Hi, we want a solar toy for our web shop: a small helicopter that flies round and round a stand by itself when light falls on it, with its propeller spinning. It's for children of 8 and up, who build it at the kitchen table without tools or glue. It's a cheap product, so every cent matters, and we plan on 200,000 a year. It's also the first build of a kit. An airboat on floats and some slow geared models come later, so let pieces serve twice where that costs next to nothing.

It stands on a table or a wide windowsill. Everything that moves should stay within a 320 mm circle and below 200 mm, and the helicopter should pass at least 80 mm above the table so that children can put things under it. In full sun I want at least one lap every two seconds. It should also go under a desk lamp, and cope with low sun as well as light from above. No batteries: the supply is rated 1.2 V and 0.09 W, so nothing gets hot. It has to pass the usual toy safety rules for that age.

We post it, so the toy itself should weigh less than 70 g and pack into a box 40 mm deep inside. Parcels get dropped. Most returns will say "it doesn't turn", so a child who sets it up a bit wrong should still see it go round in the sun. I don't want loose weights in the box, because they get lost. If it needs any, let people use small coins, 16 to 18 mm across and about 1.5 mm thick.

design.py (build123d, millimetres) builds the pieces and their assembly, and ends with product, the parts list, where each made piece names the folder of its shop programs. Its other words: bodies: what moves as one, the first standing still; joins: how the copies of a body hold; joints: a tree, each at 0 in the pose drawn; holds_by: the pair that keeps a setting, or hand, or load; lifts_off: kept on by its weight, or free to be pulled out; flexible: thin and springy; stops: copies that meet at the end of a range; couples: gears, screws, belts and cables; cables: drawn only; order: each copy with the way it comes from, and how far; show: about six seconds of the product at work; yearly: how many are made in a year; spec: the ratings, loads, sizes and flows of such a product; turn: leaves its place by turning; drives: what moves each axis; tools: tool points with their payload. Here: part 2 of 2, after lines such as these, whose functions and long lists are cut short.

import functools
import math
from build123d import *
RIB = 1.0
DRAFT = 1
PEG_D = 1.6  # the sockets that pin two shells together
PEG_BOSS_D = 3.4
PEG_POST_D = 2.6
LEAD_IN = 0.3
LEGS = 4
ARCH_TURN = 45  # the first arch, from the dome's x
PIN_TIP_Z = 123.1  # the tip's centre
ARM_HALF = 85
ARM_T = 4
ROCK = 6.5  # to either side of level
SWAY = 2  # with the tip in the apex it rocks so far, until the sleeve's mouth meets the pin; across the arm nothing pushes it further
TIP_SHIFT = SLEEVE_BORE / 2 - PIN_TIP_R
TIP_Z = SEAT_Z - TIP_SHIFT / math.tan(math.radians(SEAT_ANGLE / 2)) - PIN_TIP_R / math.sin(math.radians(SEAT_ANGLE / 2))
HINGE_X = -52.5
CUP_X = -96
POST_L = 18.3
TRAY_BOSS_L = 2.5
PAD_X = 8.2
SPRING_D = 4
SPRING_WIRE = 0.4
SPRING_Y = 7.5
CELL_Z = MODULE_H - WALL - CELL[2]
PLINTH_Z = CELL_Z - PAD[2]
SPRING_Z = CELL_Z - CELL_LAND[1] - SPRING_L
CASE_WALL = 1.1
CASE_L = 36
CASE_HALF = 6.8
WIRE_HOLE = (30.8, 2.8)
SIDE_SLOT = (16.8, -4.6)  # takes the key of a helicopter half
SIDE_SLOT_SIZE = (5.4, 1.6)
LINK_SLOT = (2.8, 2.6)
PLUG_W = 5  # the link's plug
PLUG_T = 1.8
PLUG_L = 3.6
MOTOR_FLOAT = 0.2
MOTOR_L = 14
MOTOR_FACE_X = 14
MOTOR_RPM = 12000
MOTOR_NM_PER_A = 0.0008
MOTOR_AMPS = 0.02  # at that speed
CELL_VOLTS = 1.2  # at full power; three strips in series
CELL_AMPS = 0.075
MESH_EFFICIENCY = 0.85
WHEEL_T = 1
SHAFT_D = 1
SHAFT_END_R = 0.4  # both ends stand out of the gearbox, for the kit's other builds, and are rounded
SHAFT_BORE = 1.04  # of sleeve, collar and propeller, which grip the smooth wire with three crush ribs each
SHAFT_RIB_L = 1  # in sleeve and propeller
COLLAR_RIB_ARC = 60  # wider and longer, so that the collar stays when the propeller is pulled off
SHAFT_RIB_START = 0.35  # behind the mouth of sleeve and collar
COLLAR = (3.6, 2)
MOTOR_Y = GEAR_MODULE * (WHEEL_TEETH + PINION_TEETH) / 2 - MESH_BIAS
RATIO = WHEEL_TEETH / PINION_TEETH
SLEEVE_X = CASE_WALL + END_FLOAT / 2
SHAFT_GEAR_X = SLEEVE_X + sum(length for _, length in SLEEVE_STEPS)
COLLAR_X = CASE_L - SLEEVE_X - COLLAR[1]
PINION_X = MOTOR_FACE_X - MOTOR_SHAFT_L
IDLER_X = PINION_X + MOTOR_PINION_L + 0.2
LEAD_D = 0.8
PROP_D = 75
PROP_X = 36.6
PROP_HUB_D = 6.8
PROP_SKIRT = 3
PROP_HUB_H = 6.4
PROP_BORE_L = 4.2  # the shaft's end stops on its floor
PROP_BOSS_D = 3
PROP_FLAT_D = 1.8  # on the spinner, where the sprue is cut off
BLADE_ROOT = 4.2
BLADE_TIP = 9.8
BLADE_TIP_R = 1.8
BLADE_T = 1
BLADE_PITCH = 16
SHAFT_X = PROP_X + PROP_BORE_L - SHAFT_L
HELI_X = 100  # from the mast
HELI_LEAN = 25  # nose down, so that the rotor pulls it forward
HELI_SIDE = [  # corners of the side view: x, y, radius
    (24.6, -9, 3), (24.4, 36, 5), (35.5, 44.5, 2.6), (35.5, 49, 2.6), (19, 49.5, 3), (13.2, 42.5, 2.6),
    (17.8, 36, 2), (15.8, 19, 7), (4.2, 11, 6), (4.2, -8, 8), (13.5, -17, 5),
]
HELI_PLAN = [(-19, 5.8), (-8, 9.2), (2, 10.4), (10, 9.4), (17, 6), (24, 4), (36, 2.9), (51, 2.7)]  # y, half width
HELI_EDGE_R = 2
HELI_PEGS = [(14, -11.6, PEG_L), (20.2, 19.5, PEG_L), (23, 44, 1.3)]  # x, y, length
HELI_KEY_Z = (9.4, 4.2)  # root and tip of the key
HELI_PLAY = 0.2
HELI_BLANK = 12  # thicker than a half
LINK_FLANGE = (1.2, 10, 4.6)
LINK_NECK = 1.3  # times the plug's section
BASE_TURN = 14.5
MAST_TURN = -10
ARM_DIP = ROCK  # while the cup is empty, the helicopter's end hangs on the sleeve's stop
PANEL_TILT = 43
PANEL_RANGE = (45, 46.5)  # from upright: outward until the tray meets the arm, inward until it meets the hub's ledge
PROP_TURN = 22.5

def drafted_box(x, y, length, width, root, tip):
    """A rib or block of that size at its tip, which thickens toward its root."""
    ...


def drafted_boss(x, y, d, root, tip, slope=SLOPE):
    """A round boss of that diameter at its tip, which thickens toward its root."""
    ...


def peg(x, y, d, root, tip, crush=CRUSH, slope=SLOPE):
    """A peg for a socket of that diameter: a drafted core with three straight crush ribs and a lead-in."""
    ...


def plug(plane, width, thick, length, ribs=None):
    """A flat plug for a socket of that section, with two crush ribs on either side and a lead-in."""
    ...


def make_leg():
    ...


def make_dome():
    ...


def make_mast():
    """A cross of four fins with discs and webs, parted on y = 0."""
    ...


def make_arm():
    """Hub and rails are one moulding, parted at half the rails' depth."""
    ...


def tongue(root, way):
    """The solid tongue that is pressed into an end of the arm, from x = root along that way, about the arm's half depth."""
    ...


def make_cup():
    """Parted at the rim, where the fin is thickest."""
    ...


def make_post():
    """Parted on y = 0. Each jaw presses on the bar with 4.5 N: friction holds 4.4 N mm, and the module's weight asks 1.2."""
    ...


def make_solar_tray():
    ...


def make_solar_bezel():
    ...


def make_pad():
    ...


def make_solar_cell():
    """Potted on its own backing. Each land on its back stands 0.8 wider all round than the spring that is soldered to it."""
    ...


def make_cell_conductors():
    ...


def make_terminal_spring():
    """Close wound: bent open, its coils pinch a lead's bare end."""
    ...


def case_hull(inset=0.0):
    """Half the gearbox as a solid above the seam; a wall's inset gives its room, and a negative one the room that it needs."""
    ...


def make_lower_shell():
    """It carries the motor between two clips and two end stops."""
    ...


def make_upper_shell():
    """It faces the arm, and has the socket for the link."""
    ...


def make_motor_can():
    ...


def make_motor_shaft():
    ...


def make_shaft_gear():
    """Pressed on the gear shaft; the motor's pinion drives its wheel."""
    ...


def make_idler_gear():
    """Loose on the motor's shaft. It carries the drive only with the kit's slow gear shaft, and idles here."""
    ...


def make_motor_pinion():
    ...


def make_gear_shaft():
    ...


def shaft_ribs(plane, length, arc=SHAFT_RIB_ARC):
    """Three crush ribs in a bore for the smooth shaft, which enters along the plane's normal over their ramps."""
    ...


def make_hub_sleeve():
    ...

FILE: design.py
def make_collar():
    with BuildPart() as collar:
        add(drafted_boss(0, 0, COLLAR[0], 0, COLLAR[1]))
        chamfer(collar.edges().group_by(Axis.Z)[-1], LEAD_IN)
        with Locations(Plane.YX):
            CounterSinkHole(SHAFT_BORE / 2, SHAFT_D / 2 + 0.2, counter_sink_angle=90)
        add(shaft_ribs(Plane.XY.offset(SHAFT_RIB_START), COLLAR[1] - SHAFT_RIB_START, COLLAR_RIB_ARC))
    return collar.part


def blade_plane():
    """The middle plane of the blade that points along +x."""
    return Plane((0, 0, PROP_SKIRT / 2), (1, 0, 0), (0, -math.sin(math.radians(BLADE_PITCH)), math.cos(math.radians(BLADE_PITCH))))


def make_propeller():
    """Turning anticlockwise as seen from its spinner, it pulls toward the spinner."""
    rim, bore, ribbed = PROP_HUB_D / 2, SHAFT_BORE / 2, SHAFT_RIB_L + SHAFT_END_R
    with BuildPart() as blade:
        with BuildSketch(Plane.XY.offset(-PROP_SKIRT)) as plan:
            Polygon((rim - 1, -BLADE_ROOT / 2), (PROP_D / 2, -BLADE_TIP / 2), (PROP_D / 2, BLADE_TIP / 2), (rim - 1, BLADE_ROOT / 2), align=None)
            fillet(plan.vertices().group_by(Axis.X)[-1], BLADE_TIP_R)
        extrude(amount=3 * PROP_SKIRT)
        with Locations(blade_plane()):
            Box(2 * PROP_D, 2 * BLADE_TIP, BLADE_T, mode=Mode.INTERSECT)
    with BuildPart() as propeller:
        with BuildSketch(Plane.XZ):
            with BuildLine():
                Polyline((PROP_FLAT_D / 2, PROP_HUB_H), (0, PROP_HUB_H), (0, 0), (rim, 0), (rim, PROP_SKIRT))
                Bezier((rim, PROP_SKIRT), (rim - 0.1, PROP_HUB_H - 1.6), (1.8, PROP_HUB_H - 0.2), (PROP_FLAT_D / 2, PROP_HUB_H))
            make_face()
        revolve(axis=Axis.Z)
        with PolarLocations(0, 2):
            add(blade.part)
        with BuildSketch(Plane.XZ):  # bore, and the groove that cores the hub
            Polygon((0, 0), (bore + LEAD_IN, 0), (bore, LEAD_IN), (bore, PROP_BORE_L), (0, PROP_BORE_L), align=None)
            Polygon((PROP_BOSS_D / 2, 0), (rim - 0.9, 0), (rim - 0.95, PROP_SKIRT), (PROP_BOSS_D / 2 + 0.05, PROP_SKIRT), align=None)
        revolve(axis=Axis.Z, mode=Mode.SUBTRACT)
        add(shaft_ribs(Plane.XY.offset(PROP_BORE_L - ribbed), ribbed))
    return propeller.part


# ---------------------------------------------------------------- helicopter

@functools.cache
def heli_hull(inset=0.0):
    """Half the helicopter as a solid above the seam, or that less a wall."""
    with BuildPart(mode=Mode.PRIVATE) as hull:
        with BuildSketch() as side:
            Polygon(*[corner[:2] for corner in HELI_SIDE], align=None)
            for x, y, radius in HELI_SIDE:
                fillet(side.vertices().sort_by_distance((x, y, 0))[0], radius)
            if inset:
                offset(amount=-inset)
        extrude(amount=HELI_BLANK, dir=(0, 0, 1), taper=1.5 * DRAFT)
        with BuildSketch(Plane.YZ):
            with BuildLine():
                flank = Spline(*[(y, half - inset) for y, half in HELI_PLAN])
                Polyline(flank @ 1, ((flank @ 1).X, HELI_BLANK + 1), ((flank @ 0).X, HELI_BLANK + 1), flank @ 0)
            make_face()
        extrude(amount=CASE_L + 1, dir=(1, 0, 0), mode=Mode.SUBTRACT)
        fillet(hull.faces().sort_by(SortBy.AREA).filter_by(lambda f: f.center().Z > 1)[-1].edges(), HELI_EDGE_R - inset)
    return hull.part


def heli_half(boss_d):
    """What both halves share, above the seam: the wall, the peg bosses, the openings for the gearbox and the key in its side slot."""
    with BuildPart(mode=Mode.PRIVATE) as room:
        add(heli_hull(CASE_WALL))
        for x, y, _ in HELI_PEGS:
            add(drafted_boss(x, y, boss_d, HELI_BLANK, 0), mode=Mode.SUBTRACT)
    with BuildPart(mode=Mode.PRIVATE) as half:
        add(heli_hull())
        add(room.part, mode=Mode.SUBTRACT)
        add(case_hull(-HELI_PLAY), mode=Mode.SUBTRACT)
        add(drafted_box(*SIDE_SLOT, SIDE_SLOT_SIZE[0] - HELI_PLAY, SIDE_SLOT_SIZE[1] - HELI_PLAY, *HELI_KEY_Z))
    return half.part


def make_inner_body():
    """The half toward the mast, with the pegs."""
    with BuildPart() as body:
        add(heli_half(PEG_POST_D))
        for x, y, length in HELI_PEGS:
            add(peg(x, y, PEG_D, 0, -length))
    return body.part


def make_outer_body():
    with BuildPart() as body:
        add(heli_half(PEG_BOSS_D).mirror(Plane.XY))
        for x, y, length in HELI_PEGS:
            with Locations((x, y, 0)):
                CounterSinkHole(PEG_D / 2, PEG_D / 2 + 0.2, length + 0.2, 90)
    return body.part


def plug_plane(x):
    """Across the link at that x, turned by the helicopter's lean."""
    return Plane((x, 0, ARM_T / 2), (0, math.cos(math.radians(HELI_LEAN)), math.sin(math.radians(HELI_LEAN))), (1, 0, 0))


def make_link():
    """In the arm's coordinates: a level tongue, a flange, and a plug that is turned to lean the gearbox."""
    with BuildPart() as link:
        with Locations((ARM_HALF + LINK_FLANGE[0] / 2, 0, ARM_T / 2)):
            Box(*LINK_FLANGE)
        add(tongue(ARM_HALF, -1))
        with BuildSketch(plug_plane(ARM_HALF + LINK_FLANGE[0])):
            Rectangle(PLUG_W * LINK_NECK, PLUG_T * LINK_NECK)
        extrude(amount=HELI_X - CASE_HALF - ARM_HALF - LINK_FLANGE[0])
        add(plug(plug_plane(HELI_X - CASE_HALF), PLUG_W, PLUG_T, PLUG_L))
    return link.part


# ---------------------------------------------------------------- places

ARM_AT = Pos(0, 0, PIN_TIP_Z) * Rot(0, ARM_DIP, 0) * Pos(TIP_SHIFT, 0, -TIP_Z)
POST_AT = ARM_AT * Pos(HINGE_X, 0, ARM_T / 2) * Rot(0, -PANEL_TILT, 0)
MODULE_AT = POST_AT * Pos(0, 0, POST_L + TRAY_BOSS_L)
CASE_AT = ARM_AT * Pos(HELI_X, 0, ARM_T / 2) * Rot(HELI_LEAN, 0, 0) * Rot(0, -90, 0) * Pos(-LINK_SLOT[0], -LINK_SLOT[1], 0)
PROP_AT = Rot(0, 0, PROP_TURN + 90)


def on_shaft(x):
    """On the gear shaft's axis: z along it, x toward the motor."""
    return CASE_AT * Location(Plane((x, 0, 0), (0, 1, 0), (1, 0, 0)))


def on_motor(x, way=1):
    """On the motor's axis: z along it, x toward the gear shaft."""
    return CASE_AT * Location(Plane((x, MOTOR_Y, 0), (0, -1, 0), (way, 0, 0)))


def point(place, x=0.0, y=0.0, z=0.0):
    return list((place * Pos(x, y, z)).position)


def way(place, x=0.0, y=0.0, z=0.0):
    return list(((place * Pos(x, y, z)).position - place.position).normalized())


if __name__ == "__main__":
    leg, pad, terminal_spring = make_leg(), make_pad(), make_terminal_spring()
    assembly = Compound(children=[
        Rot(0, 0, BASE_TURN - ARCH_TURN) * make_dome(),  # Dome-1
        *[Rot(0, 0, BASE_TURN + 360 / LEGS * k) * leg for k in range(LEGS)],  # Leg
        Rot(0, 0, MAST_TURN) * make_mast(),  # Mast-1
        ARM_AT * make_arm(),  # Arm-1
        ARM_AT * make_cup(),  # Cup-1
        ARM_AT * make_link(),  # Link-1
        POST_AT * make_post(),  # Post-1
        MODULE_AT * make_solar_tray(),  # Solar tray-1
        MODULE_AT * make_solar_bezel(),  # Solar bezel-1
        *[MODULE_AT * Pos(x, 0, PLINTH_Z) * pad for x in (-PAD_X, PAD_X)],  # Pad
        MODULE_AT * Pos(0, 0, CELL_Z) * make_solar_cell(),  # Solar cell-1
        MODULE_AT * Pos(0, 0, CELL_Z) * make_cell_conductors(),  # Cell conductors-1
        *[MODULE_AT * Pos(0, y, SPRING_Z) * terminal_spring for y in (-SPRING_Y, SPRING_Y)],  # Terminal spring
        CASE_AT * make_lower_shell(),  # Lower shell-1
        CASE_AT * make_upper_shell(),  # Upper shell-1
        CASE_AT * make_inner_body(),  # Inner body-1
        CASE_AT * make_outer_body(),  # Outer body-1
        on_motor(MOTOR_FACE_X, -1) * make_motor_can(),  # Motor can-1
        on_motor(MOTOR_FACE_X, -1) * make_motor_shaft(),  # Motor shaft-1
        on_motor(PINION_X) * make_motor_pinion(),  # Motor pinion-1
        on_motor(IDLER_X) * make_idler_gear(),  # Idler gear-1
        on_shaft(SHAFT_X) * make_gear_shaft(),  # Gear shaft-1
        on_shaft(SLEEVE_X) * make_hub_sleeve(),  # Hub sleeve-1
        on_shaft(SHAFT_GEAR_X) * make_shaft_gear(),  # Shaft gear-1
        on_shaft(COLLAR_X) * make_collar(),  # Collar-1
        on_shaft(PROP_X) * PROP_AT * make_propeller(),  # Propeller-1
    ])

WHITE, BLUE, NATURAL = "#f1efe8 plastic", "#0a5fc8 plastic", "#ece8da plastic"
MOTOR = "coreless motor 6 x 14, shaft 0.8 knurled at its end, 1.2 V, 12000 rpm, 20 mA"
SOLAR_CELL = "crystalline solar cell 1.2 V 75 mA, 24 x 28, potted in clear resin on its backing, with two solder lands"


def moulded(name, finish, material="ABS"):
    return {name: {"folder": name.lower().replace(" ", "_"), "material": material, "finish": finish}}


def lead(side, finish, bow):
    """From the motor's rear cap through the grip and the side of the gearbox, down between the rails, past the mast and into the lowest coils of a terminal spring."""
    y, cap, tip = WIRE_HOLE[1] - side * 0.45, MOTOR_FACE_X + MOTOR_L, SPRING_Z
    return {"d": LEAD_D, "finish": finish, "through": [
        *[["arm", point(CASE_AT, x, MOTOR_Y - side * 1.2 - 0.4, 0), way(CASE_AT, 1, 0, 0)] for x in (cap - 0.4, cap + RIB + MOTOR_FLOAT)],
        ["arm", point(CASE_AT, WIRE_HOLE[0], y, CASE_HALF - CASE_WALL - 0.3), way(CASE_AT, 0, 0, 1)],
        ["arm", point(CASE_AT, WIRE_HOLE[0], y, CASE_HALF + 1), way(CASE_AT, 0, 0, 1)],
        *[["arm", point(ARM_AT, *at), way(ARM_AT, *to)] for at, to in bow],
        ["panel", point(MODULE_AT, 0, side * (SPRING_Y - (SPRING_D - SPRING_WIRE) / 2), tip + SPRING_WIRE), way(MODULE_AT, 0, 0, 1)],
    ]}


# The leads' bows, in the arm's coordinates: a point and the heading there
GREEN_BOW = [((71, -5, 22), (-1, 0.2, -0.35)), ((32, -1.5, 1.5), (-1, -0.1, -0.58)), ((2, -14, -12), (-1, -0.2, -0.28)), ((-19, -14.5, -15.5), (-1, 0.1, 0)),
             ((-49, -5, -9.5), (-1, 0.25, 0.5)), ((-56, -3.6, 2), (-0.1, 0, 1))]
WHITE_BOW = [((74, -4, 15.5), (-1, 0.3, -0.6)), ((50, 1, 1.5), (-1, -0.1, -0.55)), ((0, -15, -6), (-1, -0.1, 0)), ((-33, -5, -6.5), (-1, 0.5, 0.05)),
             ((-48, 3.4, 2), (-0.6, 0.1, 1))]
PIVOT = [0, 0, PIN_TIP_Z - TIP_SHIFT / math.sin(math.radians(ROCK))]  # where the hub's axis crosses the mast's, on any stop
ROTOR_AXIS = way(CASE_AT, 1, 0, 0)
UP, DOWN = [0, 0, 1], [0, 0, -1]
ROTOR_BACK, TO_MAST, FROM_MAST = way(CASE_AT, -1, 0, 0), way(CASE_AT, 0, 0, 1), way(CASE_AT, 0, 0, -1)
SKYWARD = way(MODULE_AT, 0, 0, 1)
LEG_COPIES = [f"Leg-{k + 1}" for k in range(LEGS)]

product = {
    "name": "Solar revolving helicopter",
    "yearly": 200000,
    "pieces": {
        **moulded("Dome", WHITE), **moulded("Leg", BLUE), **moulded("Mast", WHITE), **moulded("Arm", WHITE),
        **moulded("Cup", BLUE), **moulded("Link", BLUE),
        "Post": {"folder": "post", "material": "ABS", "finish": BLUE, "flexible": True},  # only the clip's jaws spring, and the stem is stiff
        **moulded("Solar tray", WHITE), **moulded("Solar bezel", WHITE),
        **moulded("Lower shell", WHITE), **moulded("Upper shell", WHITE),
        **moulded("Inner body", BLUE), **moulded("Outer body", BLUE), **moulded("Propeller", BLUE),
        **moulded("Shaft gear", NATURAL, "PA6"), **moulded("Hub sleeve", NATURAL, "acetal (POM)"), **moulded("Collar", NATURAL, "acetal (POM)"),
        **moulded("Motor pinion", NATURAL, "acetal (POM)"), **moulded("Idler gear", NATURAL, "PA6"),
        "Gear shaft": {"folder": "gear_shaft", "material": "stainless steel 304", "finish": "steel"},
        "Pad": {"folder": "pad", "material": "foam", "finish": "white foam"},
        "Terminal spring": {"folder": "terminal_spring", "material": "spring steel", "finish": "nickel"},
        "Solar cell": {"bought": SOLAR_CELL, "material": "silicon and epoxy on copper-clad laminate", "finish": "#07080e plastic", "grams": 2.3},
        "Cell conductors": {"bought": SOLAR_CELL, "material": "tinned copper", "finish": "#77756c paint", "grams": 0.014},
        "Motor can": {"bought": MOTOR, "material": "steel, nickel plated", "finish": "nickel", "grams": 1.5},
        "Motor shaft": {"bought": MOTOR, "material": "stainless steel", "finish": "steel", "grams": 0.068},
    },
    "bodies": {
        "base": ["Dome-1", *LEG_COPIES, "Mast-1"],
        "arm": ["Arm-1", "Cup-1", "Link-1", "Lower shell-1", "Upper shell-1", "Inner body-1", "Outer body-1", "Motor can-1"],
        "panel": ["Post-1", "Solar tray-1", "Solar bezel-1", "Pad-1", "Pad-2", "Solar cell-1", "Cell conductors-1", "Terminal spring-1", "Terminal spring-2"],
        "rotor": ["Gear shaft-1", "Hub sleeve-1", "Shaft gear-1", "Collar-1", "Propeller-1"],
        "armature": ["Motor shaft-1", "Motor pinion-1"],
        "idler": ["Idler gear-1"],
    },
    "joins": [
        *[[copy, "Dome-1", "press"] for copy in [*LEG_COPIES, "Mast-1"]],
        ["Cup-1", "Arm-1", "press"], ["Link-1", "Arm-1", "press"], ["Link-1", "Upper shell-1", "press"],
        ["Upper shell-1", "Lower shell-1", "press"], ["Inner body-1", "Outer body-1", "press"], ["Motor can-1", "Lower shell-1", "snap"],
        ["Post-1", "Arm-1", "snap"], ["Post-1", "Solar tray-1", "press"], ["Solar bezel-1", "Solar tray-1", "press"],
        *[[copy, other, "glue"] for copy in ("Pad-1", "Pad-2") for other in ("Solar tray-1", "Solar cell-1")],
        *[[copy, "Solar cell-1", "solder"] for copy in ("Terminal spring-1", "Terminal spring-2")],
        ["Cell conductors-1", "Solar cell-1", "solder"],  # the cell's maker fires and solders them on, under the resin
        *[[copy, "Gear shaft-1", "press"] for copy in ("Hub sleeve-1", "Shaft gear-1", "Collar-1", "Propeller-1")],
        ["Motor pinion-1", "Motor shaft-1", "press"],
    ],
    "joints": [
        # The hub's cone rests on the pin's tip, and nothing but the rotor turns it. Past 2 degrees the sleeve's mouth bears on the pin, and the tip
        # must slide down the cone, lifting the carousel by up to 1.3 mm: so its weight rights it with 3.5 to 5 N mm, or 4 g too few or too many in the cup.
        # It is balanced by 4.7 g with the panel tilted outward, 5.8 g level and 6.9 g inward, so two or three small coins bring it within about 2 degrees.
        # With the cup empty it is 4.4 to 6.5 N mm out, and hangs at 6.5 degrees, where the bore's upright wall stops the tip and takes its side load.
        # The rotor's thrust, 10 mN in full sun and 4 mN under a lamp, gives 0.52 and 0.21 N mm against 0.05 of friction, or 0.16 to 0.2 with the cup empty.
        {"name": "pivot", "type": "ball", "on": "base", "moves": "arm", "at": PIVOT, "axis": UP, "lifts_off": True, "holds_by": "load",
         "range": {"tilt": [-ROCK - ARM_DIP, ROCK - ARM_DIP], "lean": [-SWAY, SWAY], "turn": [-360, 360]}},
        {"name": "panel tilt", "type": "hinge", "on": "arm", "moves": "panel", "at": point(POST_AT), "axis": way(POST_AT, 0, 1, 0), "range": [PANEL_TILT - PANEL_RANGE[0], PANEL_TILT + PANEL_RANGE[1]], "holds_by": ["Post-1", "Arm-1"]},
        {"name": "rotor", "type": "hinge", "on": "arm", "moves": "rotor", "at": point(on_shaft(CASE_L / 2)), "axis": ROTOR_AXIS},
        {"name": "motor", "type": "hinge", "on": "arm", "moves": "armature", "at": point(on_motor(MOTOR_FACE_X)), "axis": ROTOR_AXIS},
        {"name": "idler", "type": "hinge", "on": "arm", "moves": "idler", "at": point(on_motor(IDLER_X + WHEEL_T)), "axis": ROTOR_AXIS},
    ],
    "stops": [
        *[{"joint": "pivot.tilt", "at": end - ARM_DIP, "between": ["Arm-1", "Mast-1"]} for end in (-ROCK, ROCK)],
        *[{"joint": "pivot.lean", "at": end, "between": ["Arm-1", "Mast-1"]} for end in (-SWAY, SWAY)],
        {"joint": "panel tilt", "at": PANEL_TILT - PANEL_RANGE[0], "between": ["Solar tray-1", "Arm-1"]},
        {"joint": "panel tilt", "at": PANEL_TILT + PANEL_RANGE[1], "between": ["Solar tray-1", "Arm-1"]},
    ],
    "couples": [
        {"follows": "motor", "drive": "rotor", "ratio": -RATIO, "between": ["Motor pinion-1", "Shaft gear-1"]},
        {"follows": "idler", "drive": "rotor", "ratio": -1 / RATIO, "between": ["Idler gear-1", "Shaft gear-1"]},
    ],
    "drives": [{"joint": "rotor", "by": ["Motor can-1", "Motor shaft-1"], "rated": MOTOR_NM_PER_A * MOTOR_AMPS * RATIO * MESH_EFFICIENCY,
                "peak": MOTOR_NM_PER_A * CELL_AMPS * RATIO * MESH_EFFICIENCY, "speed": 6 * MOTOR_RPM / RATIO, "brake": False}],
    "tools": [{"on": "Cup-1", "at": point(ARM_AT, CUP_X, 0, 0), "payload_kg": 0.008}],  # the balancing coins
    # Supply: one rail, 1.2 V and 75 mA in full sun, from the two lands on the solar cell's back to the two terminal springs.
    # Motor: straight on that rail, green lead to plus and white lead to minus. In full sun it takes 53 mA at 1.4 V and turns
    # the rotor at 3000 rpm; under a lamp 28 mA and 2000 rpm; stalled, the cell's 75 mA, which warms nothing.
    # There is no driver, brake, encoder or switch: shade stops it. Cell and motor revolve together, so the leads never twist.
    "cables": [lead(-1, "#0b5a2a plastic", GREEN_BOW), lead(1, "white plastic", WHITE_BOW)],
    "order": [
        {"put": ["Dome-1"]},
        {"put": LEG_COPIES, "from": DOWN, "travel": 20},
        {"put": ["Mast-1"], "from": UP, "travel": 15},
        {"group": "gear shaft", "steps": [
            {"put": ["Gear shaft-1"]},
            {"put": ["Shaft gear-1"], "from": ROTOR_BACK, "travel": 20},
            {"put": ["Hub sleeve-1"], "from": ROTOR_BACK, "travel": 16},
            {"put": ["Collar-1"], "from": ROTOR_AXIS, "travel": 12}]},
        {"group": "motor", "steps": [
            {"put": ["Motor can-1", "Motor shaft-1"]},
            {"put": ["Idler gear-1"], "from": ROTOR_BACK, "travel": 8},
            {"put": ["Motor pinion-1"], "from": ROTOR_BACK, "travel": 6}]},
        {"group": "gear train", "steps": [
            {"put": ["@gear shaft"]},
            {"put": ["@motor"], "from": way(CASE_AT, 0, 1, 0), "travel": 8}]},
        {"group": "helicopter", "steps": [
            {"put": ["Lower shell-1"]},
            {"put": ["@gear train"], "from": TO_MAST, "travel": 15},
            {"put": ["Upper shell-1"], "from": TO_MAST, "travel": 12},
            {"put": ["Outer body-1"], "from": FROM_MAST, "travel": 14},
            {"put": ["Inner body-1"], "from": TO_MAST, "travel": 14},
            {"put": ["Link-1"], "from": TO_MAST, "travel": 10},
            {"put": ["Propeller-1"], "from": ROTOR_AXIS, "travel": 8}]},
        {"group": "cell", "steps": [
            {"put": ["Solar cell-1", "Cell conductors-1"]},
            {"put": ["Terminal spring-1", "Terminal spring-2"], "from": way(MODULE_AT, 0, 0, -1), "travel": 6}]},
        {"group": "solar module", "steps": [
            {"put": ["Solar tray-1"]},
            {"put": ["Pad-1", "Pad-2"], "from": SKYWARD, "travel": 6},
            {"put": ["@cell"], "from": SKYWARD, "travel": 18},
            {"put": ["Solar bezel-1"], "from": SKYWARD, "travel": 8}]},
        {"group": "carousel", "steps": [
            {"put": ["Arm-1"]},
            {"put": ["Cup-1"], "from": way(ARM_AT, -1, 0, 0), "travel": 12},
            {"put": ["@helicopter"], "from": FROM_MAST, "travel": 12},
            {"put": ["Post-1"], "from": SKYWARD, "travel": 10},
            {"put": ["@solar module"], "from": SKYWARD, "travel": 16}]},
        {"put": ["@carousel"], "from": way(ARM_AT, 0, 0, 1), "travel": 25},
    ],
    "show": [
        {"move": {"panel tilt": 55, "pivot.tilt": -9}, "seconds": 1},
        {"move": {"panel tilt": PANEL_TILT, "pivot.tilt": 0, "rotor": 360}, "seconds": 0.8},
        {"move": {"rotor": 1080, "pivot.turn": -30}, "seconds": 0.8},
        {"move": {"rotor": 5400, "pivot.turn": -360}, "seconds": 3.4, "steady": True},
    ],
    "spec": {
        "grams": 54,
        "size": [240, None, 150],
        "volts": CELL_VOLTS, "watts": CELL_VOLTS * CELL_AMPS,
    },
}
